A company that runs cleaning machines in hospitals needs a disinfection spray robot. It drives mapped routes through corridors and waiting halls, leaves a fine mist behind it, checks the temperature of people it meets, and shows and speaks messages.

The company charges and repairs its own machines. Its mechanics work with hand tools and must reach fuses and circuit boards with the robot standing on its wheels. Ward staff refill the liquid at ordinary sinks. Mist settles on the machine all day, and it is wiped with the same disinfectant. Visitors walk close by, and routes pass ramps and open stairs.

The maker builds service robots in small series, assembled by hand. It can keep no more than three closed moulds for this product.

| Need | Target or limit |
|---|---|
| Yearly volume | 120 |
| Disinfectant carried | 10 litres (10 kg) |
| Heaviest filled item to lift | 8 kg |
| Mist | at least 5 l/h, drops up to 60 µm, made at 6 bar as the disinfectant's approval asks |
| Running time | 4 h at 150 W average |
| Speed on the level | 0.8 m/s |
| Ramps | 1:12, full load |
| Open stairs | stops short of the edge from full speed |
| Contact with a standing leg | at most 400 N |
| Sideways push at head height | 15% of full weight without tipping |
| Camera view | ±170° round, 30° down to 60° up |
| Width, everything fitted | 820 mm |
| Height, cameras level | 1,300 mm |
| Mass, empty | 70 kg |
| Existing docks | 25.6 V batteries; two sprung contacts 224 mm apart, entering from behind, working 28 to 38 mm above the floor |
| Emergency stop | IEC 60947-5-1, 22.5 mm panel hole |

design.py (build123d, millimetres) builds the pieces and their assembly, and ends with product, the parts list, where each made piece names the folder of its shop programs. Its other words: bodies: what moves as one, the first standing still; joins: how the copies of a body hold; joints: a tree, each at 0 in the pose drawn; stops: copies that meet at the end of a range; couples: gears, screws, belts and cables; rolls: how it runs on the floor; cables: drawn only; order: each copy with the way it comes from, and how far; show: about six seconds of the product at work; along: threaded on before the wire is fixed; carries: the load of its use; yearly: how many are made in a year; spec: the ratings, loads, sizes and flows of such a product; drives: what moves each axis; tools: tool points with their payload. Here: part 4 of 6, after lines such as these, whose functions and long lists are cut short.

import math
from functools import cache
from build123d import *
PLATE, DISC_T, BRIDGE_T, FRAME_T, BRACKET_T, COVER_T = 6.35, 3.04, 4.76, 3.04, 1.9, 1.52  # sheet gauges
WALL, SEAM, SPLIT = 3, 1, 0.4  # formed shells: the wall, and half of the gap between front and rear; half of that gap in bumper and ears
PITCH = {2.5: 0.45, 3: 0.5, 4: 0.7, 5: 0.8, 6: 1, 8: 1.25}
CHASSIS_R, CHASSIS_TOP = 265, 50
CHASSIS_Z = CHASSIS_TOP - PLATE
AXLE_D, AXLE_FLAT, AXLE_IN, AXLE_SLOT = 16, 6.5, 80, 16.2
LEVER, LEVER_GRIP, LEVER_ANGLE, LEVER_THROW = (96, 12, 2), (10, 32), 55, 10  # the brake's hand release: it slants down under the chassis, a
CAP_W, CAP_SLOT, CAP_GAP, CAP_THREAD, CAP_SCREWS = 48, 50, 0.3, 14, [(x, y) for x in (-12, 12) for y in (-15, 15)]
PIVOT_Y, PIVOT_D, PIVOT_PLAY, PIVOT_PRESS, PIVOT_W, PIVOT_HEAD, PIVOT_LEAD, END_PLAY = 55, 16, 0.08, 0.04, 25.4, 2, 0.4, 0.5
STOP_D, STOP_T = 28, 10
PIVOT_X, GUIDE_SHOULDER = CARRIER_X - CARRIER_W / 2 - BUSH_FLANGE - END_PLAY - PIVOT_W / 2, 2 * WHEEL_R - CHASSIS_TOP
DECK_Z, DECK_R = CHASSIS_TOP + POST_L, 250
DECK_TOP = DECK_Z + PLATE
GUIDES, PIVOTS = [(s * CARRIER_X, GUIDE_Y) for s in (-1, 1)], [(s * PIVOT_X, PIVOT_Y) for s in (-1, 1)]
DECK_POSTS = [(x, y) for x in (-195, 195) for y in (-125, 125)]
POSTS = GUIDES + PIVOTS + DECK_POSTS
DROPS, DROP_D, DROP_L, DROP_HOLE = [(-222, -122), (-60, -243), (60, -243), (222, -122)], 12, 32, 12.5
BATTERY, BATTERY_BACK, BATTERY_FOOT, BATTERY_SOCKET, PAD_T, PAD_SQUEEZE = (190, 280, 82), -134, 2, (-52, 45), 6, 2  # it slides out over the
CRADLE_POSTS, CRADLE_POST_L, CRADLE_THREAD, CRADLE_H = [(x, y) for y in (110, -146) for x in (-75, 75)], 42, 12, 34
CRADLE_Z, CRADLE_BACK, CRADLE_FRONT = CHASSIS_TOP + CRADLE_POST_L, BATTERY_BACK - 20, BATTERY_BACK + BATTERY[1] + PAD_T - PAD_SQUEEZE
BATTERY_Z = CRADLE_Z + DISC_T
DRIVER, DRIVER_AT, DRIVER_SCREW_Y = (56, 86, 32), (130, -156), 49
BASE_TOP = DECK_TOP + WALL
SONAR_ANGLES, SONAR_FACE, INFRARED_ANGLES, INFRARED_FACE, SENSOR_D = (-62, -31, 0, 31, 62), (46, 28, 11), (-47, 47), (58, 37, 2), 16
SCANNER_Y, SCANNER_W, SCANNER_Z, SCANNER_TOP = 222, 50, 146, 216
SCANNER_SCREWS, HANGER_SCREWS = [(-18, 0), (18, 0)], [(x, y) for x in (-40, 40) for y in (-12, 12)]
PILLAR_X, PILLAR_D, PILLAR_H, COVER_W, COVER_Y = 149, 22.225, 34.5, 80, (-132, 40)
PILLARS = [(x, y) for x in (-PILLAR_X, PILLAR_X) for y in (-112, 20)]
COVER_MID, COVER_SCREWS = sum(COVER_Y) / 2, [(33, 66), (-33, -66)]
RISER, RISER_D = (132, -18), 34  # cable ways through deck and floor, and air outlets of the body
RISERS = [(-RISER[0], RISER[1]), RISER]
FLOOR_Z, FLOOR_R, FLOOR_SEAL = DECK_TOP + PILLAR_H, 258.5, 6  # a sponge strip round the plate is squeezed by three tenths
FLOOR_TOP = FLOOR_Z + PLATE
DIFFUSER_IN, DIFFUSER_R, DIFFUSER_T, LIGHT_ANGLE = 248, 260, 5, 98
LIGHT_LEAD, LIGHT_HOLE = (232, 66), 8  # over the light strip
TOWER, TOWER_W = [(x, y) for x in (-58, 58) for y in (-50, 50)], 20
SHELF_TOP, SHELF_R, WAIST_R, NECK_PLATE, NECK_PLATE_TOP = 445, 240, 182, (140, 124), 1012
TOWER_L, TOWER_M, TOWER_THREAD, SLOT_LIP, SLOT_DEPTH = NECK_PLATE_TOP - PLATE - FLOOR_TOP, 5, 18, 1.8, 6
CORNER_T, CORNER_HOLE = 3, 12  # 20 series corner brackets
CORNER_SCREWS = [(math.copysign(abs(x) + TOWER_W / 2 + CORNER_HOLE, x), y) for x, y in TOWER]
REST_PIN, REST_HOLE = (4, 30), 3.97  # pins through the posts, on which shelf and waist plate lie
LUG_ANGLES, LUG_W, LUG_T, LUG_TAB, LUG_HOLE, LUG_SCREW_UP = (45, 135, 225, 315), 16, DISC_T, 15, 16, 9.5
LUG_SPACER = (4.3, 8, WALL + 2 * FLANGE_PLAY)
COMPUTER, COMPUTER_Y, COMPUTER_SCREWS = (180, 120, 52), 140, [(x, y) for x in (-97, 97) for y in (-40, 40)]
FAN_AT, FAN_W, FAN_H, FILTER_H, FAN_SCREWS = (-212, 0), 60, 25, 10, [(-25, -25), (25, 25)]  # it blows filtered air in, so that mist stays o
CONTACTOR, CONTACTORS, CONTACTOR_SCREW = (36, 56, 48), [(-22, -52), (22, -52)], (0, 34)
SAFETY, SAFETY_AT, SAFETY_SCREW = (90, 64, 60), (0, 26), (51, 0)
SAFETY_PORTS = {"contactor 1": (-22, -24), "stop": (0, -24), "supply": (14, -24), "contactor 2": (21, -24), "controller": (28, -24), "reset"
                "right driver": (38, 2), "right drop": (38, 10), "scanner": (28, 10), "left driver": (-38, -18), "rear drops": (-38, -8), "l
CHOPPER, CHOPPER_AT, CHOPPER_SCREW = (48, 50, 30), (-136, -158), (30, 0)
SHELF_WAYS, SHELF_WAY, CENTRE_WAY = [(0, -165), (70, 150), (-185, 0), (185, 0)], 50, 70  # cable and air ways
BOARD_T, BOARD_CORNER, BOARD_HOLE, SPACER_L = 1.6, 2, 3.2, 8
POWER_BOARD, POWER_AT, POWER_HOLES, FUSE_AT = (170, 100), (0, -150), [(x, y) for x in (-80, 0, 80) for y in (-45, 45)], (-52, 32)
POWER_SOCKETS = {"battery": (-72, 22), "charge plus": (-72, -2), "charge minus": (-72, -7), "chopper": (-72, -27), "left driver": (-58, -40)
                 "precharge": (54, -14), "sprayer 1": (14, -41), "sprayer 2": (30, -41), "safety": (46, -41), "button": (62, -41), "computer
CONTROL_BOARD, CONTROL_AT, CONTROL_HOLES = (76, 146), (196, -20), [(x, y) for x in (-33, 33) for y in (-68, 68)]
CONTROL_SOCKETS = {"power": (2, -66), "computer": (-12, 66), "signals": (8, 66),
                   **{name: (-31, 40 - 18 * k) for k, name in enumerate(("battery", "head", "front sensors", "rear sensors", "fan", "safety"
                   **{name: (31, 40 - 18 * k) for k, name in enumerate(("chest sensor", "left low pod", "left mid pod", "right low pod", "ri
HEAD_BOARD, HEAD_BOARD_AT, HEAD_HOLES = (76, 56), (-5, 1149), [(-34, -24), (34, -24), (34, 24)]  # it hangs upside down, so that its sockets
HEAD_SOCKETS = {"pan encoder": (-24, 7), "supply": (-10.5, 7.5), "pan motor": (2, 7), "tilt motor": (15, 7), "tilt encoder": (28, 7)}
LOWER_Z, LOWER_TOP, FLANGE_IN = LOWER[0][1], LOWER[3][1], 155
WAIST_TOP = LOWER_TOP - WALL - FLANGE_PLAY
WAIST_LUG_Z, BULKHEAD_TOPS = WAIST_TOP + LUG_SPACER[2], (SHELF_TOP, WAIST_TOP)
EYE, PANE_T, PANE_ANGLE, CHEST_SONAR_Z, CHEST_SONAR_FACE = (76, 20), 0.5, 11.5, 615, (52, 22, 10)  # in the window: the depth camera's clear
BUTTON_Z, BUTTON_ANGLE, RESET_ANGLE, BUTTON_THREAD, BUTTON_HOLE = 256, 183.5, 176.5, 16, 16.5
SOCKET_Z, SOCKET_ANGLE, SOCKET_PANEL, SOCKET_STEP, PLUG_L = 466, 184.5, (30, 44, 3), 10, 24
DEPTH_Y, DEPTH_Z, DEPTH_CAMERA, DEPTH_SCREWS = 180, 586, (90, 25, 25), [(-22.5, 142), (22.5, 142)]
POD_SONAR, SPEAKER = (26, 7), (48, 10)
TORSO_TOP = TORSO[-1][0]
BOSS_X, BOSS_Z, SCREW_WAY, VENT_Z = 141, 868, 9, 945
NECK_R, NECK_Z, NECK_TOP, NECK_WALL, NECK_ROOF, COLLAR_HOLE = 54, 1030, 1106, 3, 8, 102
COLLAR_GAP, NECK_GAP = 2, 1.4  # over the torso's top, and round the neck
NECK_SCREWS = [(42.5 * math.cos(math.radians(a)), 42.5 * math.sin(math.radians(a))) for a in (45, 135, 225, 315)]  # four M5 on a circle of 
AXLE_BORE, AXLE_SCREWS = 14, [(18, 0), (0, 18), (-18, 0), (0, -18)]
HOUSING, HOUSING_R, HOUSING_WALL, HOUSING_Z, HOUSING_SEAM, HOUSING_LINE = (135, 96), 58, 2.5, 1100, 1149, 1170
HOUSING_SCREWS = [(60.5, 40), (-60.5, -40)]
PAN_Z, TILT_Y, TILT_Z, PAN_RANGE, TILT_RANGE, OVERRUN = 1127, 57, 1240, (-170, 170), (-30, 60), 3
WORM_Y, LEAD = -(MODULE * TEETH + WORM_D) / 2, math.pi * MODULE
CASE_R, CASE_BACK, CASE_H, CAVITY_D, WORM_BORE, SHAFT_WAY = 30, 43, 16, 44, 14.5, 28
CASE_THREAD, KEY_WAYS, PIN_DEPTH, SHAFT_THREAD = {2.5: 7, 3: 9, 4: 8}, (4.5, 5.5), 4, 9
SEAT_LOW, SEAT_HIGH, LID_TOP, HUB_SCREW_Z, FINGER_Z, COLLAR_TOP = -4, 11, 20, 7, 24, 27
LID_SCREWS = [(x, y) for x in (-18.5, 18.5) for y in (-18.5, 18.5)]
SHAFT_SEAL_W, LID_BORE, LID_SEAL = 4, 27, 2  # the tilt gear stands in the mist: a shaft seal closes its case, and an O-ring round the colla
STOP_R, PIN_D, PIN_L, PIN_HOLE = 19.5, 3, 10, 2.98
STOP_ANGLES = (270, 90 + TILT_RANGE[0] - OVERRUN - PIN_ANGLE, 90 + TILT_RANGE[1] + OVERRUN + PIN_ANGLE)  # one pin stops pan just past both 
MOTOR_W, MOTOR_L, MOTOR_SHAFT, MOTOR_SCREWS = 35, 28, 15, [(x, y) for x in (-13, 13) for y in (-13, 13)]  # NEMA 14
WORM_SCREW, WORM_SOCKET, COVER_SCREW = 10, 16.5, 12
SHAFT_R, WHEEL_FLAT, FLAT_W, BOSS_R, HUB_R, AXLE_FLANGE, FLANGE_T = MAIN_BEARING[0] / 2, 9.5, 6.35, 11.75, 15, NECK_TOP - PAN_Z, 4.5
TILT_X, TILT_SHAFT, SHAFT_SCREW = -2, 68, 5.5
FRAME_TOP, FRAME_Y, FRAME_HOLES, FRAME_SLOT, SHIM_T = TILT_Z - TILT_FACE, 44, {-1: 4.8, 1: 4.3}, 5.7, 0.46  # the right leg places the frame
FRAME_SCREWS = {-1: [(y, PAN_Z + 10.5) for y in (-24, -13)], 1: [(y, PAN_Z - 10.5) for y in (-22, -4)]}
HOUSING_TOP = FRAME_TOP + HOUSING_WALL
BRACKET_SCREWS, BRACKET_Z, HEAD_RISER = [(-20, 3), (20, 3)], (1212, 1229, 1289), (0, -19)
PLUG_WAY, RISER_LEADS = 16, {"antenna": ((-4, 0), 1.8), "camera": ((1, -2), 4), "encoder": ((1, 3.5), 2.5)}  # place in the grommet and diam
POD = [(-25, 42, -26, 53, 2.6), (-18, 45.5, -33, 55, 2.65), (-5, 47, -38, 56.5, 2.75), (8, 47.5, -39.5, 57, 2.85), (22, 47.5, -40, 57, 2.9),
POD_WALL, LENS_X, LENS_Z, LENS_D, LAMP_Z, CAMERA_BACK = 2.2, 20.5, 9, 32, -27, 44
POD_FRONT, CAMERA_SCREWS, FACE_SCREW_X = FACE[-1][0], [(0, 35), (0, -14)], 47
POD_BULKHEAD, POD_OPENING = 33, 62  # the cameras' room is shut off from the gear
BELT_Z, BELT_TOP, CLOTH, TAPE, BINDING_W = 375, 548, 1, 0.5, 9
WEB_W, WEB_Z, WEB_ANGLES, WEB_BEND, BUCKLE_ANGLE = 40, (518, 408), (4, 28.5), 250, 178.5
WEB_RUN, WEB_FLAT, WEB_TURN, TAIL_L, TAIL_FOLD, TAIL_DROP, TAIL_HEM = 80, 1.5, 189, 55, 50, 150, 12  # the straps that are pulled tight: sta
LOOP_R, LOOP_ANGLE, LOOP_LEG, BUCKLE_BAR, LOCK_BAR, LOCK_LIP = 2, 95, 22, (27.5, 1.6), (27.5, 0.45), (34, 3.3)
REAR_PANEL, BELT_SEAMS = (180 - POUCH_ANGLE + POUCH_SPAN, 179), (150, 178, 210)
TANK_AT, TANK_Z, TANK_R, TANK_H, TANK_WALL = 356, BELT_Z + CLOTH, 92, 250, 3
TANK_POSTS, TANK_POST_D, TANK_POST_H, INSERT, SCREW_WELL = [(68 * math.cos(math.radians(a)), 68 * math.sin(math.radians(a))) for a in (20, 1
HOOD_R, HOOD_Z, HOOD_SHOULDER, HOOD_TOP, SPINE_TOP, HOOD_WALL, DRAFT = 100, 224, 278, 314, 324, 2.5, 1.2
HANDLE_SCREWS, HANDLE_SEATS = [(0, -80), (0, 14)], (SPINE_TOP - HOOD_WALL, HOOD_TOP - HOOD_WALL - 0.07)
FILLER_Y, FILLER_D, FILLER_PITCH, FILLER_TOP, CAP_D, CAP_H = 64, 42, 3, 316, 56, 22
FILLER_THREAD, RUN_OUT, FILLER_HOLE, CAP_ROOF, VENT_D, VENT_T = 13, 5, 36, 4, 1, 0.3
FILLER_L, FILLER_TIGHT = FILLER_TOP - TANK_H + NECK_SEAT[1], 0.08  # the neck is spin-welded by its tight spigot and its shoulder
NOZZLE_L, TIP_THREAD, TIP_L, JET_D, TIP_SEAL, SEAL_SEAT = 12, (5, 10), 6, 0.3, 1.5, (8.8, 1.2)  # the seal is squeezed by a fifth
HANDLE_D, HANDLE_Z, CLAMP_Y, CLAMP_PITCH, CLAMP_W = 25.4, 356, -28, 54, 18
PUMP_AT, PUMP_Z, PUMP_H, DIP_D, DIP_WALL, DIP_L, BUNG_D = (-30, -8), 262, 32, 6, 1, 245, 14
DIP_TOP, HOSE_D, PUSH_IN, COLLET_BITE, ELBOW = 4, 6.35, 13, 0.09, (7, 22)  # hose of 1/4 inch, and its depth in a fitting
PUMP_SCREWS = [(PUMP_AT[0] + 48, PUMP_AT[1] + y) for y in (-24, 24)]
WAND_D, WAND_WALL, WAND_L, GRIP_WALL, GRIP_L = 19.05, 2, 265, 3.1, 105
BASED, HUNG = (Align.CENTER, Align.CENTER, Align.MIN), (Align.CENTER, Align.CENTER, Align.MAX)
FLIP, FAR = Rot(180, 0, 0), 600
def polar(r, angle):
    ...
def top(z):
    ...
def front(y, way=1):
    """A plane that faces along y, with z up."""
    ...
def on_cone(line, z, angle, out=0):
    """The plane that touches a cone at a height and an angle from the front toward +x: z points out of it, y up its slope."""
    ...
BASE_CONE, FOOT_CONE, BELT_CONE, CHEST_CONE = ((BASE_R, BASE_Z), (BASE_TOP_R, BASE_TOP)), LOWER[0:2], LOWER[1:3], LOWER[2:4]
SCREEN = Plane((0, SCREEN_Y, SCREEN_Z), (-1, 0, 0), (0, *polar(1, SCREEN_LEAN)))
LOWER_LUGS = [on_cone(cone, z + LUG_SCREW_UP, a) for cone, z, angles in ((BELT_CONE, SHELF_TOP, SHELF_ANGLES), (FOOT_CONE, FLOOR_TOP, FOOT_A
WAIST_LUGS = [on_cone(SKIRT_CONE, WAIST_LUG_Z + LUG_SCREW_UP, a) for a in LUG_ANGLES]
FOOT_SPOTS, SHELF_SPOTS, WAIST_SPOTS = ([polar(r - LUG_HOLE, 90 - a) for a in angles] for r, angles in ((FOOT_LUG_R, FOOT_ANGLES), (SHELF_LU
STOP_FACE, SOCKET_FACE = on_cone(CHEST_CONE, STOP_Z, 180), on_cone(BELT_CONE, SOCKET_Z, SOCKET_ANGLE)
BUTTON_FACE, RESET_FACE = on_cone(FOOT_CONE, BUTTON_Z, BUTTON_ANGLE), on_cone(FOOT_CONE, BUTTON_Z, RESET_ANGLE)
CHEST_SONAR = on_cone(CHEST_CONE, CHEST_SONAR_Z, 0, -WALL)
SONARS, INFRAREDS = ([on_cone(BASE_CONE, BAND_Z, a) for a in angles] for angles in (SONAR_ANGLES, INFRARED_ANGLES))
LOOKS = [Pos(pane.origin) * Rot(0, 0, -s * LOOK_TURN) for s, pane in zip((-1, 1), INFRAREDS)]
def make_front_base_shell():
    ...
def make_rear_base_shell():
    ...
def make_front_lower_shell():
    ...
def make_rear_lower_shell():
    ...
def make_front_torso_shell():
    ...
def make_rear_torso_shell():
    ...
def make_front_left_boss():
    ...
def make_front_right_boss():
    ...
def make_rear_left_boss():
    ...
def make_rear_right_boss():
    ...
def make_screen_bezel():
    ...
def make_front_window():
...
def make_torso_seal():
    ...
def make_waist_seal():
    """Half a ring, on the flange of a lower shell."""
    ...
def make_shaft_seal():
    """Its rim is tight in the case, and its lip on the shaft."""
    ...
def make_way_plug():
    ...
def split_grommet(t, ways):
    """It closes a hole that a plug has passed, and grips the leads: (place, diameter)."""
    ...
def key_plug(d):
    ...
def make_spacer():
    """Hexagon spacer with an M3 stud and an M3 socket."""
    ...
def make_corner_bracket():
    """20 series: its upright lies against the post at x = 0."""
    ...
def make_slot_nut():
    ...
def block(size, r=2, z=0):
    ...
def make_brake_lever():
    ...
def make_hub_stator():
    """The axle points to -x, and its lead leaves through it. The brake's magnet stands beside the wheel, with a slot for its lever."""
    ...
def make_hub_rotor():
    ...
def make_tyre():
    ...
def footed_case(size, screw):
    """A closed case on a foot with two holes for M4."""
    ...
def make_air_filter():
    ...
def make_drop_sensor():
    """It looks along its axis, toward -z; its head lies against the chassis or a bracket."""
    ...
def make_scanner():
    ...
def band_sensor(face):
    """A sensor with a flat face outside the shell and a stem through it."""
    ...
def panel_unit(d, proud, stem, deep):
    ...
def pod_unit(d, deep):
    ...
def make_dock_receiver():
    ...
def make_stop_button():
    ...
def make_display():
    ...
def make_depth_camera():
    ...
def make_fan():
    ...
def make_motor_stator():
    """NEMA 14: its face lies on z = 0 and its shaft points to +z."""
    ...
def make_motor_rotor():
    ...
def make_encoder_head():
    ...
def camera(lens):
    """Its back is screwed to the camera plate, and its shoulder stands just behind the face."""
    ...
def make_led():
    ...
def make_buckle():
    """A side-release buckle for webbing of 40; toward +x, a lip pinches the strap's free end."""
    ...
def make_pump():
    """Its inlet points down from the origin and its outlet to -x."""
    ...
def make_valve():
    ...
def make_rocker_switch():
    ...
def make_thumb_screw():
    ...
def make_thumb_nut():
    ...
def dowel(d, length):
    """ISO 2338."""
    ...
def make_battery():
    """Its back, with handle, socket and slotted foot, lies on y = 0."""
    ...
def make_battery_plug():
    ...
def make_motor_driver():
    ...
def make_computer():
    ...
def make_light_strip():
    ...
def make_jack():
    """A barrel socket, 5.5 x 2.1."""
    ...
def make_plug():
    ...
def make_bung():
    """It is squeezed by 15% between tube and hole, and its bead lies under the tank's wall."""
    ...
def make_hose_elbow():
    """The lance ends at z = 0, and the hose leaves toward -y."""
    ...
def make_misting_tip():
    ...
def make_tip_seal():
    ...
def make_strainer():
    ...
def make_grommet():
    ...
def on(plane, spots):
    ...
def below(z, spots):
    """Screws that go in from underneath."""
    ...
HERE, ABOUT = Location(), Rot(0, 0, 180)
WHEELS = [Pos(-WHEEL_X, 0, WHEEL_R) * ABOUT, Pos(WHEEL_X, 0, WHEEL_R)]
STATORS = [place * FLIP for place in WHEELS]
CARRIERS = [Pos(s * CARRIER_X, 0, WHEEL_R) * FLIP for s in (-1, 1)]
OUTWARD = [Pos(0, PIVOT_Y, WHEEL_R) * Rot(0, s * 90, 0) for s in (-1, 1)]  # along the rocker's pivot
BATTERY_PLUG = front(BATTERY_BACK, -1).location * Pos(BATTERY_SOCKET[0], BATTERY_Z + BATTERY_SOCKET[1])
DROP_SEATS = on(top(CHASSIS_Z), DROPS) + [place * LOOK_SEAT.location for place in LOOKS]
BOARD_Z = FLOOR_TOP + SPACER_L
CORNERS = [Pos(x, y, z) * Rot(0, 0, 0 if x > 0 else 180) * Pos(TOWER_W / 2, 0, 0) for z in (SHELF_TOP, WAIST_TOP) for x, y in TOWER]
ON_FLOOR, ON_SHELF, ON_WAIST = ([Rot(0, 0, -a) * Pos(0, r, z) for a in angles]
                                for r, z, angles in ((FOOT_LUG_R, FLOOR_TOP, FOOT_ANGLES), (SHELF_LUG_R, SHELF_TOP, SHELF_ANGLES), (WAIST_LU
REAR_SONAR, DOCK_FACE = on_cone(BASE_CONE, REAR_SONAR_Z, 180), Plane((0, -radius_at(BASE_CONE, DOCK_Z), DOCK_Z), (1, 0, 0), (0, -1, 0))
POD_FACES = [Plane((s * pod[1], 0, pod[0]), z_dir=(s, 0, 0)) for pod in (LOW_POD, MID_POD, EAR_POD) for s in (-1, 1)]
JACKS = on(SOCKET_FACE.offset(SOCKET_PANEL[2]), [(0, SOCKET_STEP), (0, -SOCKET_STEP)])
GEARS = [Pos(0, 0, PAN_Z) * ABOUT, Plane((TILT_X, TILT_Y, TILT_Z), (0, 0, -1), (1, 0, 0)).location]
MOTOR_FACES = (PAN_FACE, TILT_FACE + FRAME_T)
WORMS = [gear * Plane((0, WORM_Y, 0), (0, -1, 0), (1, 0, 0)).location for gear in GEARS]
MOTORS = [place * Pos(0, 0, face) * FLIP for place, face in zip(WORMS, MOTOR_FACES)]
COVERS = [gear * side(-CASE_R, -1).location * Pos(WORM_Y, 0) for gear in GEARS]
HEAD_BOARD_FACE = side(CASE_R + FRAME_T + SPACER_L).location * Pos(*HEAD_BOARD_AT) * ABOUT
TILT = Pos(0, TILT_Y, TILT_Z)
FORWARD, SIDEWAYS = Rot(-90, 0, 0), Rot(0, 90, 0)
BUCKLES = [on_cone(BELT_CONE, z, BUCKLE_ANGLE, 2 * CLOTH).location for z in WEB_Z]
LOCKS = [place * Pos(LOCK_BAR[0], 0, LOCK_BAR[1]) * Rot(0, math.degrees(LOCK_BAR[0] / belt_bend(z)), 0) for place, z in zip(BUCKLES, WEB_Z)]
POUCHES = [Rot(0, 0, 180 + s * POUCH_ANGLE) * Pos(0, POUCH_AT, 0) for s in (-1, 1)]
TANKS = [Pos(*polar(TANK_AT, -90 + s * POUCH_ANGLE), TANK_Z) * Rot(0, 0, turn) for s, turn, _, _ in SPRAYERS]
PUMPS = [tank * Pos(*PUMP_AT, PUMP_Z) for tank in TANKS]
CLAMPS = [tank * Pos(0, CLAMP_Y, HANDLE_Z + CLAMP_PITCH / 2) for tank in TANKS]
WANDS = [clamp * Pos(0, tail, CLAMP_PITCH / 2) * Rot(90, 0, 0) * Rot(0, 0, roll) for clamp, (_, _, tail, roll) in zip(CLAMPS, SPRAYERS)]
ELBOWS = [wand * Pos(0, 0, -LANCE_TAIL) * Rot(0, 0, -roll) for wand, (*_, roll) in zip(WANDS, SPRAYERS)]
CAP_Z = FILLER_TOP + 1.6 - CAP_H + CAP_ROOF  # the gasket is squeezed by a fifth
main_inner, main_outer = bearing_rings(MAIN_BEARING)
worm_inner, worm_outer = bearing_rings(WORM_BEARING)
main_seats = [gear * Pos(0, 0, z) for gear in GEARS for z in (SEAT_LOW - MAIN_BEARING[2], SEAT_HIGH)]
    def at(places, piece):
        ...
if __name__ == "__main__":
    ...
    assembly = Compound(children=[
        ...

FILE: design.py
        *at([place * Pos(0, 0, PIVOT_X - PIVOT_W / 2) for place in OUTWARD], make_pivot_pin()),  # Pivot pin
        *at(STATORS, make_hub_stator()),  # Hub stator
        *at([place * Rot(LEVER_ANGLE, 0, 0) for place in STATORS], make_brake_lever()),  # Brake lever
        *at(WHEELS, make_hub_rotor()),  # Hub rotor
        *at(WHEELS, make_tyre()),  # Tyre
        *at([place * Pos(0, 0, AXLE_FLAT) for place in CARRIERS], make_axle_cap()),  # Axle cap
        *at([place * spot for place in CARRIERS for spot in on(top(AXLE_FLAT + PLATE), CAP_SCREWS)], cap_screw(6, 16)),  # Axle cap screw
        *at(on(top(CHASSIS_TOP), GUIDES), make_guide_post()),  # Guide post
        *at(on(top(CHASSIS_TOP), GUIDES) + on(top(GUIDE_SHOULDER - STOP_T), GUIDES), make_rubber_buffer()),  # Rubber buffer
        *at(on(top(CHASSIS_TOP), DECK_POSTS), make_deck_post()),  # Deck post
        *at(below(CHASSIS_Z, POSTS) + on(top(DECK_TOP), POSTS), flat_screw(6, 16)),  # Post screw
        *at(on(top(CHASSIS_TOP), CRADLE_POSTS), make_cradle_post()),  # Cradle post
        Pos(0, 0, CRADLE_Z) * make_battery_cradle(),  # Battery cradle-1
        *at(below(BATTERY_Z, CRADLE_POSTS[:2]), turned([(0, 0), (2.5, 0), (2.5, 12, 0.6), (0, 12)])),  # Cradle stud
        *at(below(CHASSIS_Z, CRADLE_POSTS), flat_screw(5, 12)),  # Cradle screw
        front(CRADLE_FRONT).location * Pos(0, CRADLE_Z + CRADLE_H / 2 + 4) * make_battery_pad(),  # Battery pad-1
        Pos(0, BATTERY_BACK, BATTERY_Z) * make_battery(),  # Battery-1
        BATTERY_PLUG * make_battery_plug(),  # Battery plug-1
        *at(on(top(BATTERY_Z + BATTERY_FOOT), CRADLE_POSTS[2:]), cap_screw(5, 12)),  # Battery screw
        *at([Pos(s * DRIVER_AT[0], DRIVER_AT[1], CHASSIS_TOP) for s in (-1, 1)], make_motor_driver()),  # Motor driver
        *at(on(top(CHASSIS_TOP + 2), driver_screws()), button_screw(4, 8)),  # Driver screw
        *at(DROP_SEATS, make_drop_sensor()),  # Drop sensor
        *at([seat * Pos(0, 0, PLATE if k < len(DROPS) else DISC_T) for k, seat in enumerate(DROP_SEATS)], hex_nut(DROP_D, 17, 4)),  # Drop sensor nut
        *at(LOOKS, make_drop_bracket()),  # Drop bracket
        *at(on(top(DECK_TOP), look_screws()), flat_screw(4, 10)),  # Drop bracket screw
        Pos(0, 0, DECK_Z) * make_deck(),  # Deck-1
        *at(on(top(DECK_TOP), PILLARS), make_slot_pillar()),  # Slot pillar
        *at(below(DECK_Z, PILLARS) + on(top(FLOOR_TOP), PILLARS), cap_screw(8, 20)),  # Pillar screw
        Pos(0, SCANNER_Y, DECK_Z) * make_hanger(),  # Hanger-1
        Pos(0, SCANNER_Y, SCANNER_Z) * make_scanner(),  # Laser scanner-1
        *at(below(SCANNER_Z - BRACKET_T, moved(SCANNER_SCREWS, (0, SCANNER_Y))), button_screw(3, 6)),  # Scanner screw
        *at(below(DECK_Z - BRACKET_T, moved(HANGER_SCREWS, (0, SCANNER_Y))), button_screw(4, 8)),  # Hanger screw
        HERE * make_front_base_shell(),  # Front base shell-1
        HERE * make_rear_base_shell(),  # Rear base shell-1
        *at([ABOUT, HERE], make_base_seal()),  # Base seal
        *at(on(top(BASE_TOP), base_screws()), button_screw(4, 8)),  # Base shell screw
        HERE * make_sensor_band(),  # Sensor band-1
        *at([face.location for face in SONARS], band_sensor(SONAR_FACE)),  # Front ultrasonic sensor
        *at([Rot(0, 0, -a) for a in INFRARED_ANGLES], make_infrared_pane()),  # Infrared pane
        REAR_SONAR.location * panel_unit(26, 2, SENSOR_D - 0.1, 15),  # Rear ultrasonic sensor-1
        DOCK_FACE.location * make_dock_receiver(),  # Dock receiver-1
        Pos(0, 0, FLOOR_Z) * make_floor_plate(),  # Floor plate-1
        Pos(0, 0, FLOOR_TOP - FLOOR_SEAL) * sleeve(2 * FLOOR_R, 2 * (FLOOR_R + FLOOR_SEAL), FLOOR_SEAL),  # Floor seal-1
        *at(on(top(FLOOR_TOP), base_screws()), make_way_plug()),  # Way plug
        *at([Pos(s * PILLAR_X, COVER_MID, FLOOR_Z) for s in (-1, 1)], make_pillar_cover()),  # Pillar cover
        *at(on(top(FLOOR_TOP), cover_screws()), tapping_screw(3.5, 16)),  # Pillar cover screw
        Pos(0, 0, FLOOR_Z - 2) * make_light_strip(),  # Light strip-1
        Pos(0, 0, FLOOR_Z - DIFFUSER_T) * make_light_diffuser(),  # Light diffuser-1
        *at(on(top(FLOOR_TOP), TOWER), make_frame_post()),  # Frame post
        *at(below(FLOOR_Z, TOWER) + on(top(NECK_PLATE_TOP), TOWER), flat_screw(TOWER_M, 20)),  # Frame screw
        *at([Pos(x, y - REST_PIN[1] / 2, FLOOR_TOP + z) * FORWARD for _, z in rest_spots() for x, y in TOWER], dowel(*REST_PIN)),  # Rest pin
        Pos(0, COMPUTER_Y, FLOOR_TOP) * make_computer(),  # Computer-1
        *at(on(top(FLOOR_TOP + 2), moved(COMPUTER_SCREWS, (0, COMPUTER_Y))), button_screw(4, 8)),  # Computer screw
        Pos(*FAN_AT, FLOOR_TOP) * make_air_filter(),  # Air filter-1
        Pos(*FAN_AT, FLOOR_TOP + FILTER_H) * make_fan(),  # Fan-1
        *at(on(top(FLOOR_TOP + FILTER_H + FAN_H), moved(FAN_SCREWS, FAN_AT)), button_screw(4, 40)),  # Fan screw
        *at(on(top(FLOOR_TOP), CONTACTORS), footed_case(CONTACTOR, CONTACTOR_SCREW)),  # Contactor
        Pos(*SAFETY_AT, FLOOR_TOP) * footed_case(SAFETY, SAFETY_SCREW),  # Safety controller-1
        Pos(*CHOPPER_AT, FLOOR_TOP) * footed_case(CHOPPER, CHOPPER_SCREW),  # Brake chopper-1
        *at(on(top(FLOOR_TOP + 2), switchgear_screws()), button_screw(4, 8)),  # Switchgear screw
        *at(on(top(FLOOR_TOP), board_spots()) + [HEAD_BOARD_FACE * Pos(*spot, -SPACER_L) for spot in HEAD_HOLES], make_spacer()),  # Board spacer
        Pos(*POWER_AT, BOARD_Z) * make_power_board(),  # Power board-1
        Pos(*CONTROL_AT, BOARD_Z) * make_controller_board(),  # Controller board-1
        HEAD_BOARD_FACE * make_head_board(),  # Head board-1
        *at(on(top(BOARD_Z + BOARD_T), board_spots()) + [HEAD_BOARD_FACE * Pos(*spot, BOARD_T) for spot in HEAD_HOLES], button_screw(3, 6)),  # Board screw
        Pos(0, 0, SHELF_TOP) * make_shelf(),  # Shelf-1
        Pos(0, 0, WAIST_TOP) * make_waist_plate(),  # Waist plate-1
        *at([spot for z in BULKHEAD_TOPS for spot in below(z - DISC_T, CORNER_SCREWS)], clinch_nut(5)),  # Corner nut
        *at(below(SHELF_TOP - DISC_T, SHELF_SPOTS) + below(WAIST_TOP - DISC_T, WAIST_SPOTS), clinch_nut(4)),  # Lug nut
        *at(on(top(DECK_TOP), RISERS) + on(top(FLOOR_TOP), RISERS) + [Pos(0, 0, NECK_PLATE_TOP)], edging(RISER_D, PLATE)),  # Riser grommet
        Pos(*LIGHT_LEAD, FLOOR_TOP) * lead_bush(LIGHT_HOLE, PLATE),  # Light grommet-1
        *at(on(top(SHELF_TOP), SHELF_WAYS), edging(SHELF_WAY, DISC_T)),  # Shelf grommet
        *at([Pos(0, 0, z) for z in BULKHEAD_TOPS], edging(CENTRE_WAY, DISC_T)),  # Centre grommet
        *at(CORNERS, make_corner_bracket()),  # Corner bracket
        *at([place * Pos(-SLOT_LIP, 0, CORNER_HOLE) * SIDEWAYS for place in CORNERS], make_slot_nut()),  # Slot nut
        *at([place * Pos(CORNER_HOLE, 0, CORNER_T) for place in CORNERS] + [place * Pos(CORNER_T, 0, CORNER_HOLE) * SIDEWAYS for place in CORNERS], button_screw(5, 8)),  # Corner screw
        *at(ON_FLOOR, make_foot_lug()),  # Foot lug
        *at(ON_SHELF + ON_WAIST, make_shell_lug()),  # Shell lug
        *at(on(top(WAIST_TOP), WAIST_SPOTS), sleeve(*LUG_SPACER)),  # Lug spacer
        *at(on(top(FLOOR_TOP + LUG_T), FOOT_SPOTS), button_screw(4, 8)),  # Foot lug screw
        *at(on(top(SHELF_TOP + LUG_T), SHELF_SPOTS), button_screw(4, 10)),  # Shelf lug screw
        *at(on(top(WAIST_LUG_Z + LUG_T), WAIST_SPOTS), button_screw(4, 16)),  # Waist lug screw
        *at([face.location for face in LOWER_LUGS + WAIST_LUGS], flat_screw(3, 8)),  # Shell screw
        Pos(0, 0, WAIST_TOP - DISC_T) * make_depth_bracket(),  # Depth bracket-1
        *at(below(WAIST_TOP - DISC_T - BRACKET_T, DEPTH_SCREWS), clinch_nut(4)),  # Depth bracket nut
        *at(on(top(WAIST_TOP), DEPTH_SCREWS), button_screw(4, 8)),  # Depth bracket screw
        Pos(0, DEPTH_Y, DEPTH_Z) * make_depth_camera(),  # Depth camera-1
        *at(on(front(DEPTH_Y - BRACKET_T, -1), [(x, DEPTH_Z) for x, _ in DEPTH_SCREWS]), button_screw(3, 6)),  # Depth camera screw
        HERE * make_front_lower_shell(),  # Front lower shell-1
        HERE * make_rear_lower_shell(),  # Rear lower shell-1
        HERE * make_front_window(),  # Front window-1
        HERE * make_eye_pane(),  # Eye pane-1
        CHEST_SONAR.location * band_sensor(CHEST_SONAR_FACE),  # Chest ultrasonic sensor-1
        *at([ABOUT, HERE], make_body_seal()),  # Body seal
        *at([Pos(0, 0, LOWER_TOP) * turn for turn in (HERE, ABOUT)], make_waist_seal()),  # Waist seal
        STOP_FACE.location * make_stop_disc(),  # Stop disc-1
        STOP_FACE.offset(1.5).location * make_stop_button(),  # Emergency stop button-1
        STOP_FACE.offset(-WALL - 0.45 - 6).location * sleeve(22, 28, 6),  # Stop button nut-1
        BUTTON_FACE.location * panel_unit(22, 2.5, BUTTON_THREAD, 25),  # Power button-1
        RESET_FACE.location * panel_unit(24, 2.5, BUTTON_THREAD, 25),  # Reset button-1
        *at([face.offset(-WALL - 0.25 - 3).location for face in (BUTTON_FACE, RESET_FACE)], hex_nut(BUTTON_THREAD, 19, 3)),  # Panel nut
        HERE * make_socket_panel(),  # Socket panel-1
        *at(JACKS, make_jack()),  # Sprayer socket
        *at([place * Pos(0, 0, 0.4 - SOCKET_PANEL[2] - 4) for place in JACKS], hex_nut(8, 13, 4)),  # Socket nut
        *at(JACKS, make_plug()),  # Sprayer plug
        HERE * make_left_low_pod(),  # Left low pod-1
        HERE * make_right_low_pod(),  # Right low pod-1
        HERE * make_left_mid_pod(),  # Left mid pod-1
        HERE * make_right_mid_pod(),  # Right mid pod-1
        *at([face.location for face in POD_FACES[:4]], pod_unit(*POD_SONAR)),  # Side ultrasonic sensor
        Pos(0, 0, NECK_PLATE_TOP) * make_neck_plate(),  # Neck plate-1
        HERE * make_front_torso_shell(),  # Front torso shell-1
        HERE * make_rear_torso_shell(),  # Rear torso shell-1
        *at([ABOUT, HERE], make_torso_seal()),  # Torso seal
        HERE * make_front_left_boss(),  # Front left boss-1
        HERE * make_front_right_boss(),  # Front right boss-1
        HERE * make_rear_left_boss(),  # Rear left boss-1
        HERE * make_rear_right_boss(),  # Rear right boss-1
        *at(on(front(-6, -1), [(-BOSS_X, BOSS_Z), (BOSS_X, BOSS_Z)]), tapping_screw(3.5, 16)),  # Torso screw
        SCREEN.location * make_screen_bezel(),  # Screen bezel-1
        SCREEN.location * make_display(),  # Display-1
        HERE * make_left_ear(),  # Left ear-1
        HERE * make_right_ear(),  # Right ear-1
        HERE * make_left_ear_back(),  # Left ear back-1
        HERE * make_right_ear_back(),  # Right ear back-1
        *at([face.location for face in POD_FACES[4:]], pod_unit(*SPEAKER)),  # Speaker
        *at([HERE, ABOUT], make_waist_ring()),  # Waist ring
        Pos(0, 0, NECK_PLATE_TOP) * make_collar(),  # Collar-1
        Pos(0, 0, TORSO_TOP + COLLAR_GAP) * make_collar_seal(),  # Collar seal-1
        Pos(0, 0, NECK_Z) * make_neck(),  # Neck-1
        *at(below(NECK_PLATE_TOP - PLATE, NECK_SCREWS), cap_screw(5, 100)),  # Neck screw
        GEARS[0] * make_pan_axle(),  # Pan axle-1
        *at(below(NECK_TOP - NECK_ROOF, AXLE_SCREWS), cap_screw(4, 12)),  # Pan axle screw
        GEARS[1] * make_tilt_shaft(),  # Tilt shaft-1
        GEARS[0] * make_pan_gear_case(),  # Pan gear case-1
        GEARS[1] * make_tilt_gear_case(),  # Tilt gear case-1
        *at(GEARS, make_gear_lid()),  # Gear lid
        GEARS[1] * Pos(0, 0, -CASE_H) * make_shaft_seal(),  # Shaft seal-1
        GEARS[1] * Pos(0, 0, LID_TOP - 0.75) * Torus(BOSS_R + LID_SEAL / 2, LID_SEAL / 2),  # Lid seal-1
        *at(main_seats, main_inner),  # Main bearing inner
        *at(main_seats, main_outer),  # Main bearing outer
        *at([gear * Rot(0, 0, 90) for gear in GEARS], make_worm_wheel()),  # Worm wheel
        *at([gear * Pos(0, WHEEL_FLAT + 5, HUB_SCREW_Z) * FORWARD for gear in GEARS], set_screw(4, 5)),  # Wheel set screw
        WORMS[0] * make_pan_worm(),  # Pan worm-1
        WORMS[1] * make_tilt_worm(),  # Tilt worm-1
        *at([place * Pos(0, 0, -CASE_R) for place in WORMS], worm_inner),  # Worm bearing inner
        *at([place * Pos(0, 0, -CASE_R) for place in WORMS], worm_outer),  # Worm bearing outer
        *at([place * Pos(0, 0, -CASE_R - 0.7) for place in WORMS], make_e_clip()),  # Worm clip
        *at(COVERS, make_bearing_cover()),  # Bearing cover
        *at([place * Pos(0, 0, DISC_T) for place in COVERS], make_bearing_cap()),  # Bearing cap
        *at([place * Pos(0, y, DISC_T + COVER_T) for place in COVERS for y in (-COVER_SCREW, COVER_SCREW)], button_screw(2.5, 10)),  # Bearing cover screw
        *at(MOTORS, make_motor_stator()),  # Stepper stator
        *at(MOTORS, make_motor_rotor()),  # Stepper rotor
        *at([place * spot for place in MOTORS for spot in below(-MOTOR_L, MOTOR_SCREWS)], cap_screw(3, 35)),  # Stepper screw
        *at([place * Pos(6, 0, WORM_SCREW) * SIDEWAYS for place in MOTORS], set_screw(3, 4)),  # Worm set screw
        *at([gear * Pos(x, y, LID_TOP + (2 if y > 0 else 0)) for gear in GEARS for x, y in sorted(LID_SCREWS, key=lambda spot: spot[1])], button_screw(3, 10)),  # Lid screw
        *at([gear * Pos(*polar(STOP_R, a), CASE_H) for gear, a in zip((GEARS[0], GEARS[1], GEARS[1]), STOP_ANGLES)], dowel(PIN_D, PIN_L)),  # Stop pin
        *at(GEARS, make_stop_collar()),  # Stop collar
        *at([gear * Pos(0, SHAFT_R + 1, FINGER_Z) * FORWARD for gear in GEARS], dowel(PIN_D, PIN_L)),  # Collar pin
        *at([gear * Pos(WHEEL_FLAT + 5, 0, FINGER_Z) * SIDEWAYS for gear in GEARS], set_screw(3, 5)),  # Collar set screw
        *at([gear * Pos(0, 0, COLLAR_TOP) for gear in GEARS], sleeve(2 * SHAFT_R + 0.1, 30, 4)),  # Encoder ring
        *at(GEARS, make_encoder_head()),  # Encoder head
        HERE * make_head_frame(),  # Head frame-1
        HERE * make_frame_shim(),  # Frame shim-1
        *at([Pos(s * (CASE_R + FRAME_T + SHIM_T * (s < 0)), y, z) * Rot(0, s * 90, 0) for s in (-1, 1) for y, z in FRAME_SCREWS[s]], button_screw(4, 8)),  # Head frame screw
        GEARS[1] * Pos(MOTOR_FACES[1] - WORM_SCREW, -CASE_BACK, 0) * Rot(90, 0, 0) * key_plug(KEY_WAYS[0]),  # Worm key plug-1
        GEARS[1] * Pos(0, CASE_R, HUB_SCREW_Z) * FORWARD * key_plug(KEY_WAYS[1]),  # Wheel key plug-1
        HERE * make_lower_pan_housing(),  # Lower pan housing-1
        HERE * make_upper_pan_housing(),  # Upper pan housing-1
        Pos(TILT_X, TILT_Y + WORM_Y, HOUSING_TOP) * make_roof_seal(),  # Roof seal-1
        Pos(*HEAD_RISER, HOUSING_TOP) * split_grommet(HOUSING_WALL + FRAME_T, RISER_LEADS.values()),  # Roof grommet-1
        *at(below(HOUSING_SEAM - 4, HOUSING_SCREWS), tapping_screw(2.9, 13)),  # Housing screw
        HERE * make_head_bracket(),  # Head bracket-1
        *at(on(top(BRACKET_Z[0]), BRACKET_SCREWS), cap_screw(3, 25)),  # Head bracket screw
        Pos(0, HEAD_RISER[1] - 6.75, BRACKET_Z[1] + 8) * block((24, 1.5, 44), 0.3),  # Antenna-1
        TILT * make_camera_pod(),  # Camera pod-1

        TILT * Pos(-LENS_X, POD_BULKHEAD + POD_WALL, LENS_Z) * FORWARD * split_grommet(POD_WALL, [((0, 0), RISER_LEADS["camera"][1])]),  # Pod grommet-1
        *at([TILT * Pos(s * (TILT_SHAFT / 2 + 5), y, 0) * Rot(0, s * 90, 0) for s in (-1, 1) for y in (-SHAFT_SCREW, SHAFT_SCREW)], cap_screw(3, 12)),  # Pod screw
        TILT * make_pod_face(),  # Pod face-1
        *at([TILT * Pos(s * FACE_SCREW_X, POD[-1][0] - 6, 0) * Rot(0, s * 90, 0) for s in (-1, 1)], tapping_screw(2.9, 9.5)),  # Pod face screw
        TILT * make_pod_hood(),  # Pod hood-1
        TILT * Pos(LENS_X, CAMERA_BACK, LENS_Z) * FORWARD * camera(12),  # Thermal camera-1
        TILT * Pos(-LENS_X, CAMERA_BACK, LENS_Z) * FORWARD * camera(20),  # Visible camera-1
        TILT * make_camera_plate(),  # Camera plate-1
        *at([TILT * spot for spot in on(front(CAMERA_BACK - COVER_T, -1), camera_screws())], button_screw(2.5, 6)),  # Camera screw
        *at([TILT * spot for spot in on(front(CAMERA_BACK - COVER_T, -1), CAMERA_SCREWS)], tapping_screw(2.9, 9.5)),  # Camera plate screw
        *at([TILT * Pos(x, POD_FRONT - 7, LAMP_Z) * FORWARD for x in (-6, 6)], make_led()),  # Alarm lamp
        HERE * make_belt(),  # Belt-1
        HERE * make_top_binding(),  # Top binding-1
        HERE * make_bottom_binding(),  # Bottom binding-1
        *at([Rot(0, 0, s * sum(REAR_PANEL) / 2) for s in (-1, 1)], make_rear_top_binding()),  # Rear top binding
        *at([Rot(0, 0, s * sum(REAR_PANEL) / 2) for s in (-1, 1)], make_rear_bottom_binding()),  # Rear bottom binding
        *at([on_cone(BELT_CONE, (BELT_Z + BELT_TOP) / 2, a, CLOTH).location for a in BELT_SEAMS], make_upright_binding()),  # Upright binding
        Rot(0, 0, 180 - sum(WEB_ANGLES) / 2) * make_upper_strap(),  # Upper strap-1
        Rot(0, 0, 180 - sum(WEB_ANGLES) / 2) * make_lower_strap(),  # Lower strap-1
        LOCKS[0] * make_upper_pull_strap(),  # Upper pull strap-1
        LOCKS[1] * make_lower_pull_strap(),  # Lower pull strap-1
        LOCKS[1] * FREE_END.location * Pos(TAIL_FOLD + FOLD_SHIFT, TAIL_HEM / 2 - TAIL_DROP, 2 * FOLD_R + CLOTH / 2) * make_strap_hem(),  # Strap hem-1
        *at(BUCKLES, make_buckle()),  # Buckle
        *at([place * ABOUT * Pos(BUCKLE_BAR[0], 0, BUCKLE_BAR[1]) * Rot(0, 13.5, 0) * Rot(90, 0, 90) for place in BUCKLES], make_buckle_loop()),  # Buckle loop
        POUCHES[0] * make_left_pouch(),  # Left pouch-1
        POUCHES[1] * make_right_pouch(),  # Right pouch-1
        POUCHES[0] * make_left_pouch_binding(),  # Left pouch binding-1
        POUCHES[1] * make_right_pouch_binding(),  # Right pouch binding-1
        *at([place * Pos(0, 0, BELT_Z) for place in POUCHES], make_pouch_floor()),  # Pouch floor
        *at(POUCHES, make_pouch_hem()),  # Pouch hem
        *at([place * seam_corner(s)[0] for place in POUCHES for s in (-1, 1)], make_seam_tape()),  # Seam tape
        *at(TANKS, make_tank()),  # Tank
        *at([tank * Pos(0, FILLER_Y, FILLER_TOP - FILLER_L) for tank in TANKS], make_filler_neck()),  # Filler neck
        *at([tank * Pos(0, FILLER_Y, CAP_Z) for tank in TANKS], make_filler_cap()),  # Filler cap
        *at([tank * Pos(0, FILLER_Y, FILLER_TOP - 0.4) for tank in TANKS], make_cap_gasket()),  # Cap gasket
        *at([tank * Pos(0, FILLER_Y, CAP_Z + CAP_H - CAP_ROOF - VENT_T) for tank in TANKS], Cylinder(6, VENT_T, align=BASED)),  # Cap vent
        *at(TANKS, make_sprayer_hood()),  # Sprayer hood
        *at(TANKS, make_sprayer_handle()),  # Sprayer handle
        *at([tank * Pos(*spot, z) * FLIP for tank in TANKS for spot, z in zip(HANDLE_SCREWS, HANDLE_SEATS)], tapping_screw(3.5, 13)),  # Handle screw
        *at([tank * Pos(*spot, TANK_H) for tank in TANKS for spot in TANK_POSTS], make_tank_post()),  # Tank post
        *at([tank * Pos(*spot, TANK_H + TANK_POST_H) for tank in TANKS for spot in TANK_POSTS], make_insert()),  # Tank insert
        *at([tank * Pos(*spot, TANK_H + TANK_POST_H + HOOD_WALL) for tank in TANKS for spot in TANK_POSTS], button_screw(4, 10)),  # Hood screw
        *at(PUMPS, make_pump()),  # Pump
        *at(PUMPS, make_valve()),  # Solenoid valve
        *at([tank * spot for tank in TANKS for spot in below(PUMP_Z + PUMP_H - 4, PUMP_SCREWS)], tapping_screw(3.5, 13)),  # Pump screw
        *at([place * Pos(0, 0, DIP_TOP) for place in PUMPS], make_dip_tube()),  # Dip tube
        *at([tank * Pos(*PUMP_AT, TANK_H) for tank in TANKS], make_bung()),  # Tank bung
        *at([place * Pos(0, 0, DIP_TOP - DIP_L) for place in PUMPS], make_strainer()),  # Strainer
        *at([tank * SWITCH_FACE.location for tank in TANKS], make_rocker_switch()),  # Sprayer switch
        *at([tank * Pos(*CORD_AT) * Rot(90, 0, 0) for tank in TANKS], make_grommet()),  # Cord grommet
        *at([clamp * turn for clamp in CLAMPS for turn in (HERE, ABOUT)], make_clamp_jaw()),  # Clamp jaw
        *at([clamp * Pos(0, 0, s * CLAMP_PITCH / 2) * Rot(s * 90, 0, 0) for clamp in CLAMPS for s in (-1, 1)], make_clamp_liner()),  # Clamp liner
        *at([clamp * Pos(16, 0, 0) * SIDEWAYS for clamp in CLAMPS], make_thumb_screw()),  # Thumb screw
        *at([clamp * ABOUT * Pos(16, 0, 0) * SIDEWAYS for clamp in CLAMPS], make_thumb_nut()),  # Thumb nut
        *at(WANDS, make_wand_tube()),  # Wand tube
        *at([wand * Pos(0, 0, 18) for wand in WANDS], make_wand_grip()),  # Wand grip
        *at([wand * end for wand in WANDS for end in (FLIP, Pos(0, 0, WAND_L))], make_wand_end()),  # Wand end
        *at(WANDS, make_lance()),  # Lance
        *at([wand * NOZZLE_AT for wand in WANDS], make_nozzle()),  # Nozzle
        *at([wand * NOZZLE_AT * Pos(0, 0, NOZZLE_L - SEAL_SEAT[1] / 2) for wand in WANDS], make_tip_seal()),  # Tip seal
        *at([wand * NOZZLE_AT * Pos(0, 0, NOZZLE_L) for wand in WANDS], make_misting_tip()),  # Misting tip
        *at(ELBOWS, make_hose_elbow()),  # Hose elbow
    ])


# ---------------------------------------------------------------- The product


def each(name, *numbers):
    """Copies of a piece: each("Pin", 2) is the second, each("Pin", 1, 4) the first four."""
    return [f"{name}-{k}" for k in range(numbers[0], numbers[-1] + 1)]


def made(name, material, finish, **more):
    return {name: {"folder": name.lower().replace(" ", "_"), "material": material, "finish": finish, **more}}


def bought(name, what, finish=None, grams=None, **more):
    return {name: {"bought": what, **({"finish": finish} if finish else {}), **({"grams": grams} if grams else {}), **more}}


def thread(d, start, end, male=False, pitch=None):
    return {"male": male, "d": d, "pitch": pitch or PITCH[d], "from": start, "to": end}


def point(place, x=0, y=0, z=0):
    return tuple(round(v, 2) for v in (place * Pos(x, y, z)).position)


def way(place, x, y, z):
    return tuple(round(v, 5) for v in (place * Pos(x, y, z)).position - place.position)


def put(copies, come=(0, 0, 1), travel=60, **more):
    return {"put": [copies] if isinstance(copies, str) else copies, "from": come, "travel": travel, **more}


def group(name, first, *steps):
    return {"group": name, "steps": [{"put": [first] if isinstance(first, str) else first}, *steps]}


def laid(copies, how="wound"):
    return {"put": [copies] if isinstance(copies, str) else copies, "in_place": how}


def lead(d, finish, *stops, bend=None):
    """A cable along corners, each rounded to three and a half diameters; a name among them says which body carries those after it."""
    body, corners = "base", []
    for stop in stops:
        if isinstance(stop, str):
            body = stop
        else:
            corners.append((body, Vector(stop)))
    runs = [b[1] - a[1] for a, b in zip(corners, corners[1:])]
    want = [0, *((bend or 3.5 * d) * math.tan(math.radians(a.get_angle(b)) / 2) for a, b in zip(runs, runs[1:])), 0]
    share = [min(1, run.length / (a + b + 1e-9)) for run, a, b in zip(runs, want, want[1:])]
    reach = [0, *(w * min(a, b) for w, a, b in zip(want[1:], share, share[1:])), 0]
    through = []
    for k, run in enumerate(runs):
        along = run.normalized()
        for (body, corner), step in ((corners[k], reach[k]), (corners[k + 1], -reach[k + 1])):
            spot = corner + along * step
            if not through or (spot - Vector(through[-1][1])).length > 1.5:
                through.append([body, [round(v, 2) for v in spot], [round(v, 4) for v in along]])
    return {"d": d, "finish": finish, "through": through}


def riser(s, dx, dy, low, high):
    """Up through the left (-1) or right pillar cover, from one height to another."""
    return [(s * (RISER[0] + dx), RISER[1] + dy, z) for z in (low, high)]


def power_socket(name, high):
    return [(*moved([POWER_SOCKETS[name]], POWER_AT)[0], z) for z in (high, BOARD_Z + BOARD_T)]


def control_socket(name, high):
    return [(*moved([CONTROL_SOCKETS[name]], CONTROL_AT)[0], z) for z in (high, BOARD_Z + BOARD_T)]


def computer_port(x, high):
    return [(x, COMPUTER_Y + 38, z) for z in (high, FLOOR_TOP + COMPUTER[2])]


def unit_port(spot, size, x, y, high):
    """Down to a terminal on top of a unit of the switchgear."""
    return [(spot[0] + x, spot[1] + y, z) for z in (high, FLOOR_TOP + size[2])]


def safety_port(name, high):
    return unit_port(SAFETY_AT, SAFETY, *SAFETY_PORTS[name], high)


def contactor_port(k, x, y, high):
    return unit_port(CONTACTORS[k - 1], CONTACTOR, x, y, high)


def head_socket(name, out, high=1179):
    """Over the head board's upper edge, and down to a socket."""
    y, z = point(HEAD_BOARD_FACE, *HEAD_SOCKETS[name])[1:]
    face = point(HEAD_BOARD_FACE)[0]
    return [(CASE_R, max(-26, min(y, 12)), high), (face + out, y, high), (face + out, y, z), (face + BOARD_T, y, z)]


def roof_way(name, low, high):
    """Straight through the grommet in the pan housing's roof."""
    return [(*moved([RISER_LEADS[name][0]], HEAD_RISER)[0], z) for z in (low, high)]


def hose_end(elbow):
    return [point(elbow, 0, -ELBOW[1] - out, -ELBOW[0]) for out in (36, 0, -PUSH_IN)]


def coil(x, y, z, r, turns, rise, start, hand):
    """Turns of hose that hang in an upright plane."""
    return [(x + u, y + rise * k / 8, z + v) for k in range(round(8 * turns) + 1) for u, v in [polar(r / math.cos(math.pi / 8), start + hand * 45 * k)]]


WHITE, BLACK, BLUE_GREY, SILVER_CLOTH, TAPE_GREY = "#f1f2f4 plastic", "black plastic", "#8599a8 plastic", "#a4a5a7 plastic", "#bab6ae plastic"
WHITE_PAINT, BLACK_PAINT, WEBBING = "#f1f2f4 paint", "black paint", "#98989a plastic"
SHEET_AL, BAR_AL, STEEL, PLATE_STEEL, FREE_STEEL = "aluminium 5052-H32", "aluminium 6061-T6", "steel DC01", "mild steel S235", "free-cutting steel 11SMnPb30"
HUB_MOTOR = "brushless hub motor 24 V 200 W, 170 x 50, 6 N m, with Hall sensors, 4096-count encoder and spring-applied brake of 5 N m, 24 V 8 W, whose hand release latches and has a switch"
CASTOR, STEPPER = "swivel castor 65 x 24, polyurethane, 60 kg", "stepper motor NEMA 14 x 28 with four through holes, 0.12 N m, 0.8 A"
ENCODER, SPONGE = "off-axis magnetic encoder, 14 bit", "closed-cell EPDM sponge"
UP, DOWN, AHEAD, BEHIND, LEFT, RIGHT = (0, 0, 1), (0, 0, -1), (0, 1, 0), (0, -1, 0), (-1, 0, 0), (1, 0, 0)
SIDES = (("left", -1, 1), ("right", 1, 2))
SIDE_PODS = [f"{hand} {level} pod-1" for level in ("low", "mid") for hand in ("Left", "Right")]
BELT_TRIM = ["Top binding-1", "Bottom binding-1", *each("Rear top binding", 1, 2), *each("Rear bottom binding", 1, 2), *each("Upright binding", 1, 3), "Upper strap-1", "Lower strap-1"]
CLINCH_NUTS = {"Shelf-1": each("Corner nut", 1, 4) + each("Lug nut", 1, 8), "Waist plate-1": each("Corner nut", 5, 8) + each("Lug nut", 9, 12)}
PULL_STRAPS = ["Upper pull strap-1", "Lower pull strap-1"]
IN_THE_MIST = ("Base shell screw", "Shell screw", "Torso screw", "Head bracket screw", "Pod screw", "Pod face screw", "Handle screw", "Pump screw", "Hood screw", "Bearing cover screw",
               "Housing screw", "Lid screw", "Collar set screw", "Stop pin", "Collar pin")  # these are stainless

pieces = {
    **made("Chassis", PLATE_STEEL, "black paint"), **made("Bumper rim", PLATE_STEEL, "black paint"), **made("Bumper", "rubber EPDM", "black rubber"),
    **made("Contact insulator", "PA12", BLACK), **made("Charging contact", "brass C260", "nickel"), **made("Castor bridge", PLATE_STEEL, "zinc steel"),
    **made("Wheel carrier", BAR_AL, "aluminium"), **made("Guide bush", "phosphor bronze", "bronze"), **made("Axle cap", PLATE_STEEL, "zinc steel"),
    **made("Guide post", "stainless steel 303", "stainless steel"), **made("Rubber buffer", "rubber NR", "black rubber"),
    **made("Rocker plate", PLATE_STEEL, "zinc steel"), **made("Pivot post", BAR_AL, "aluminium"), **made("Pivot pin", "stainless steel 303", "stainless steel"),
    **made("Deck post", FREE_STEEL, "zinc steel"), **made("Cradle post", FREE_STEEL, "zinc steel"), **made("Battery cradle", SHEET_AL, "aluminium"), **made("Battery pad", "foam", "black foam"),
    **made("Deck", SHEET_AL, "aluminium"), **made("Slot pillar", FREE_STEEL, "zinc steel"), **made("Hanger", STEEL, "zinc steel"), **made("Drop bracket", STEEL, "zinc steel"),
    **made("Front base shell", "ABS", WHITE), **made("Rear base shell", "ABS", WHITE), **made("Sensor band", SHEET_AL, "aluminium"), **made("Infrared pane", "PC", "#85878a plastic"),
    **made("Floor plate", SHEET_AL, "white paint"), **made("Pillar cover", "ASA", WHITE_PAINT), **made("Light diffuser", "acrylic", "#d9ddff plastic"),
    **made("Frame post", "aluminium 6063-T6", "aluminium"), **made("Shelf", SHEET_AL, "aluminium"), **made("Waist plate", SHEET_AL, "aluminium"), **made("Neck plate", SHEET_AL, "aluminium"),
    **made("Power board", "FR4", "green plastic"), **made("Controller board", "FR4", "green plastic"), **made("Head board", "FR4", "green plastic"),
    **made("Shell lug", "stainless steel 304", "stainless steel"), **made("Foot lug", "stainless steel 304", "stainless steel"), **made("Depth bracket", STEEL, "zinc steel"),
    **made("Front lower shell", "ABS", WHITE), **made("Rear lower shell", "ABS", WHITE), **made("Front window", "PC", "#15171b plastic"),
    **made("Stop disc", "PC", "#f58a1f plastic"), **made("Socket panel", "PA12", WHITE_PAINT), **made("Eye pane", "PC", "clear"),
    **made("Left low pod", "PA12", WHITE_PAINT), **made("Right low pod", "PA12", WHITE_PAINT), **made("Left mid pod", "PA12", WHITE_PAINT), **made("Right mid pod", "PA12", WHITE_PAINT),
    **made("Front torso shell", "ABS", WHITE), **made("Rear torso shell", "ABS", WHITE), **made("Screen bezel", "PETG", BLACK_PAINT), **made("Waist ring", SHEET_AL, "aluminium"),
    **made("Front left boss", "PA12", BLACK), **made("Front right boss", "PA12", BLACK), **made("Rear left boss", "PA12", BLACK), **made("Rear right boss", "PA12", BLACK),
    **made("Left ear", "PA12", WHITE_PAINT), **made("Right ear", "PA12", WHITE_PAINT), **made("Left ear back", "PA12", WHITE_PAINT), **made("Right ear back", "PA12", WHITE_PAINT),
    **made("Collar", BAR_AL, "aluminium"), **made("Collar seal", "foam", "#c9cacc foam"), **made("Neck", BAR_AL, WHITE_PAINT),
    **made("Pan axle", "stainless steel 303", "stainless steel"), **made("Tilt shaft", "stainless steel 303", "stainless steel"),
    **made("Pan gear case", BAR_AL, "aluminium"), **made("Tilt gear case", BAR_AL, "aluminium"), **made("Gear lid", BAR_AL, "aluminium"),
    **made("Worm wheel", "phosphor bronze", "bronze"), **made("Pan worm", "stainless steel 303", "stainless steel"), **made("Tilt worm", "stainless steel 303", "stainless steel"),
    **made("Bearing cover", "stainless steel 304", "stainless steel"), **made("Stop collar", "stainless steel 303", "stainless steel"), **made("Head frame", STEEL, "zinc steel"),
    **made("Bearing cap", "stainless steel 304", "stainless steel"), **made("Frame shim", "stainless steel 304", "stainless steel"), **made("Roof seal", "rubber EPDM", "black rubber"),
    **made("Lower pan housing", "PA12", WHITE_PAINT), **made("Upper pan housing", "PA12", WHITE_PAINT), **made("Head bracket", "PA12", "#e4dfd8 paint"),
    **made("Camera pod", "PA12", BLACK_PAINT), **made("Pod face", "PA12", "#3a3e46 paint"), **made("Pod hood", "PA12", WHITE_PAINT), **made("Camera plate", SHEET_AL, "aluminium"),
    **made("Belt", "fabric", SILVER_CLOTH), **made("Top binding", "fabric", TAPE_GREY), **made("Bottom binding", "fabric", TAPE_GREY),
    **made("Rear top binding", "fabric", TAPE_GREY), **made("Rear bottom binding", "fabric", TAPE_GREY), **made("Upright binding", "fabric", TAPE_GREY), **made("Pouch hem", "fabric", SILVER_CLOTH),
    **made("Upper strap", "fabric", WEBBING), **made("Lower strap", "fabric", WEBBING), **made("Upper pull strap", "fabric", WEBBING), **made("Lower pull strap", "fabric", WEBBING),
    **made("Buckle loop", "fabric", WEBBING), **made("Seam tape", "fabric", WEBBING), **made("Strap hem", "fabric", WEBBING),
    **made("Left pouch", "fabric", SILVER_CLOTH), **made("Right pouch", "fabric", SILVER_CLOTH), **made("Pouch floor", "fabric", SILVER_CLOTH),
    **made("Left pouch binding", "fabric", TAPE_GREY), **made("Right pouch binding", "fabric", TAPE_GREY),
    **made("Tank", "HDPE", "#bcb9c4 plastic"), **made("Cap gasket", "rubber FKM", "black rubber"), **made("Dip tube", "PP", "white plastic"),
    **made("Sprayer hood", "ABS", BLUE_GREY), **made("Sprayer handle", "PA12", "#8599a8 paint"), **made("Tank post", "HDPE", "#bcb9c4 plastic"),
    **made("Filler neck", "HDPE", "#bcb9c4 plastic", threads=[thread(FILLER_D, (0, 0, FILLER_L), (0, 0, FILLER_L - FILLER_THREAD), True, FILLER_PITCH)]),
    **made("Filler cap", "PP", "#f4c416 plastic", threads=[thread(FILLER_D, (0, 0, 0), (0, 0, FILLER_THREAD), False, FILLER_PITCH)]),
    **made("Clamp jaw", "PA12", BLACK_PAINT), **made("Clamp liner", "silicone", "#ee7f62 plastic"), **made("Wand tube", "PVC", BLUE_GREY), **made("Wand grip", "PVC", BLUE_GREY),
    **made("Wand end", "PVC", BLUE_GREY), **made("Lance", "stainless steel 316", "stainless steel"), **made("Nozzle", "PVC", BLUE_GREY),
    **bought("Hub stator", HUB_MOTOR, "steel", 2300), **bought("Hub rotor", HUB_MOTOR, "black paint", 1300), **bought("Tyre", HUB_MOTOR, "black rubber", 400, material="rubber"),
    **bought("Brake lever", HUB_MOTOR, "black paint", 45, material="steel"),
    **bought("Castor plate", CASTOR, "zinc steel", 110), **bought("Castor fork", CASTOR, "zinc steel", 130), **bought("Castor wheel", CASTOR, "dark grey plastic", 100),
    **bought("Battery", "lithium iron phosphate battery 25.6 V 30 Ah 768 Wh, with protection, thermistor, 40 A fuse and charge gauge on RS-485", "#27497a plastic", 7000), **bought("Battery plug", "battery plug XT60", "yellow plastic", 8),
    **bought("Terminal sleeve", "brass spacer 4.2 x 7 x 14", "brass", 3, material="brass"), **bought("Ring terminal", "crimp ring terminal M4, 2.5 mm2", "tin", 2, material="copper"),
    **bought("Riser grommet", "open grommet 34, for plate of 6", "black rubber", 2, material="rubber EPDM"), **bought("Shelf grommet", "open grommet 50, for sheet of 3", "black rubber", 2, material="rubber EPDM"),
    **bought("Centre grommet", "open grommet 70, for sheet of 3", "black rubber", 3, material="rubber EPDM"), **bought("Light grommet", "push-in lead bush 8 x 6", "black rubber", 0.5, material="rubber EPDM"),
    **bought("Motor driver", "brushless servo driver 24 V 15 A, 30 A peak, RS-485, with enable input, encoder output and terminals that pass the brake's leads on", "black paint", 320),
    **bought("Safety controller", "safety controller 24 V 5 W, PL d: two-channel stop, two 8k2 edges, six sensor inputs, speed and direction monitor for two encoders, monitored reset, "
             "contactor feedback, five timed outputs of 2 A, coded plugs, RS-485", "yellow plastic", 320),
    **bought("Contactor", "sealed DC contactor 80 A, coil 24 V 2 W with suppressor, mirror contact", BLACK, 190),
    **bought("Brake chopper", "brake chopper 31 V, with a resistor of 2 ohm for 500 J a stop", "aluminium", 110),
    **bought("Drop sensor", "infrared time-of-flight sensor M12 x 1, IP67, 20 to 600 mm, 5 ms, 24 V, with an output that is on while it sees the floor, chainable", BLACK, 18, threads=[thread(DROP_D, (0, 0, 0), (0, 0, 16), True, 1)]),
    **bought("Drop sensor nut", "panel nut M12 x 1", "nickel", 3, threads=[thread(DROP_D, (0, 0, 0), (0, 0, 4), False, 1)]),
    **bought("Air filter", "fan filter 60 x 10, with a water-repellent slide-out mat, ISO ePM10", "grey plastic", 15),
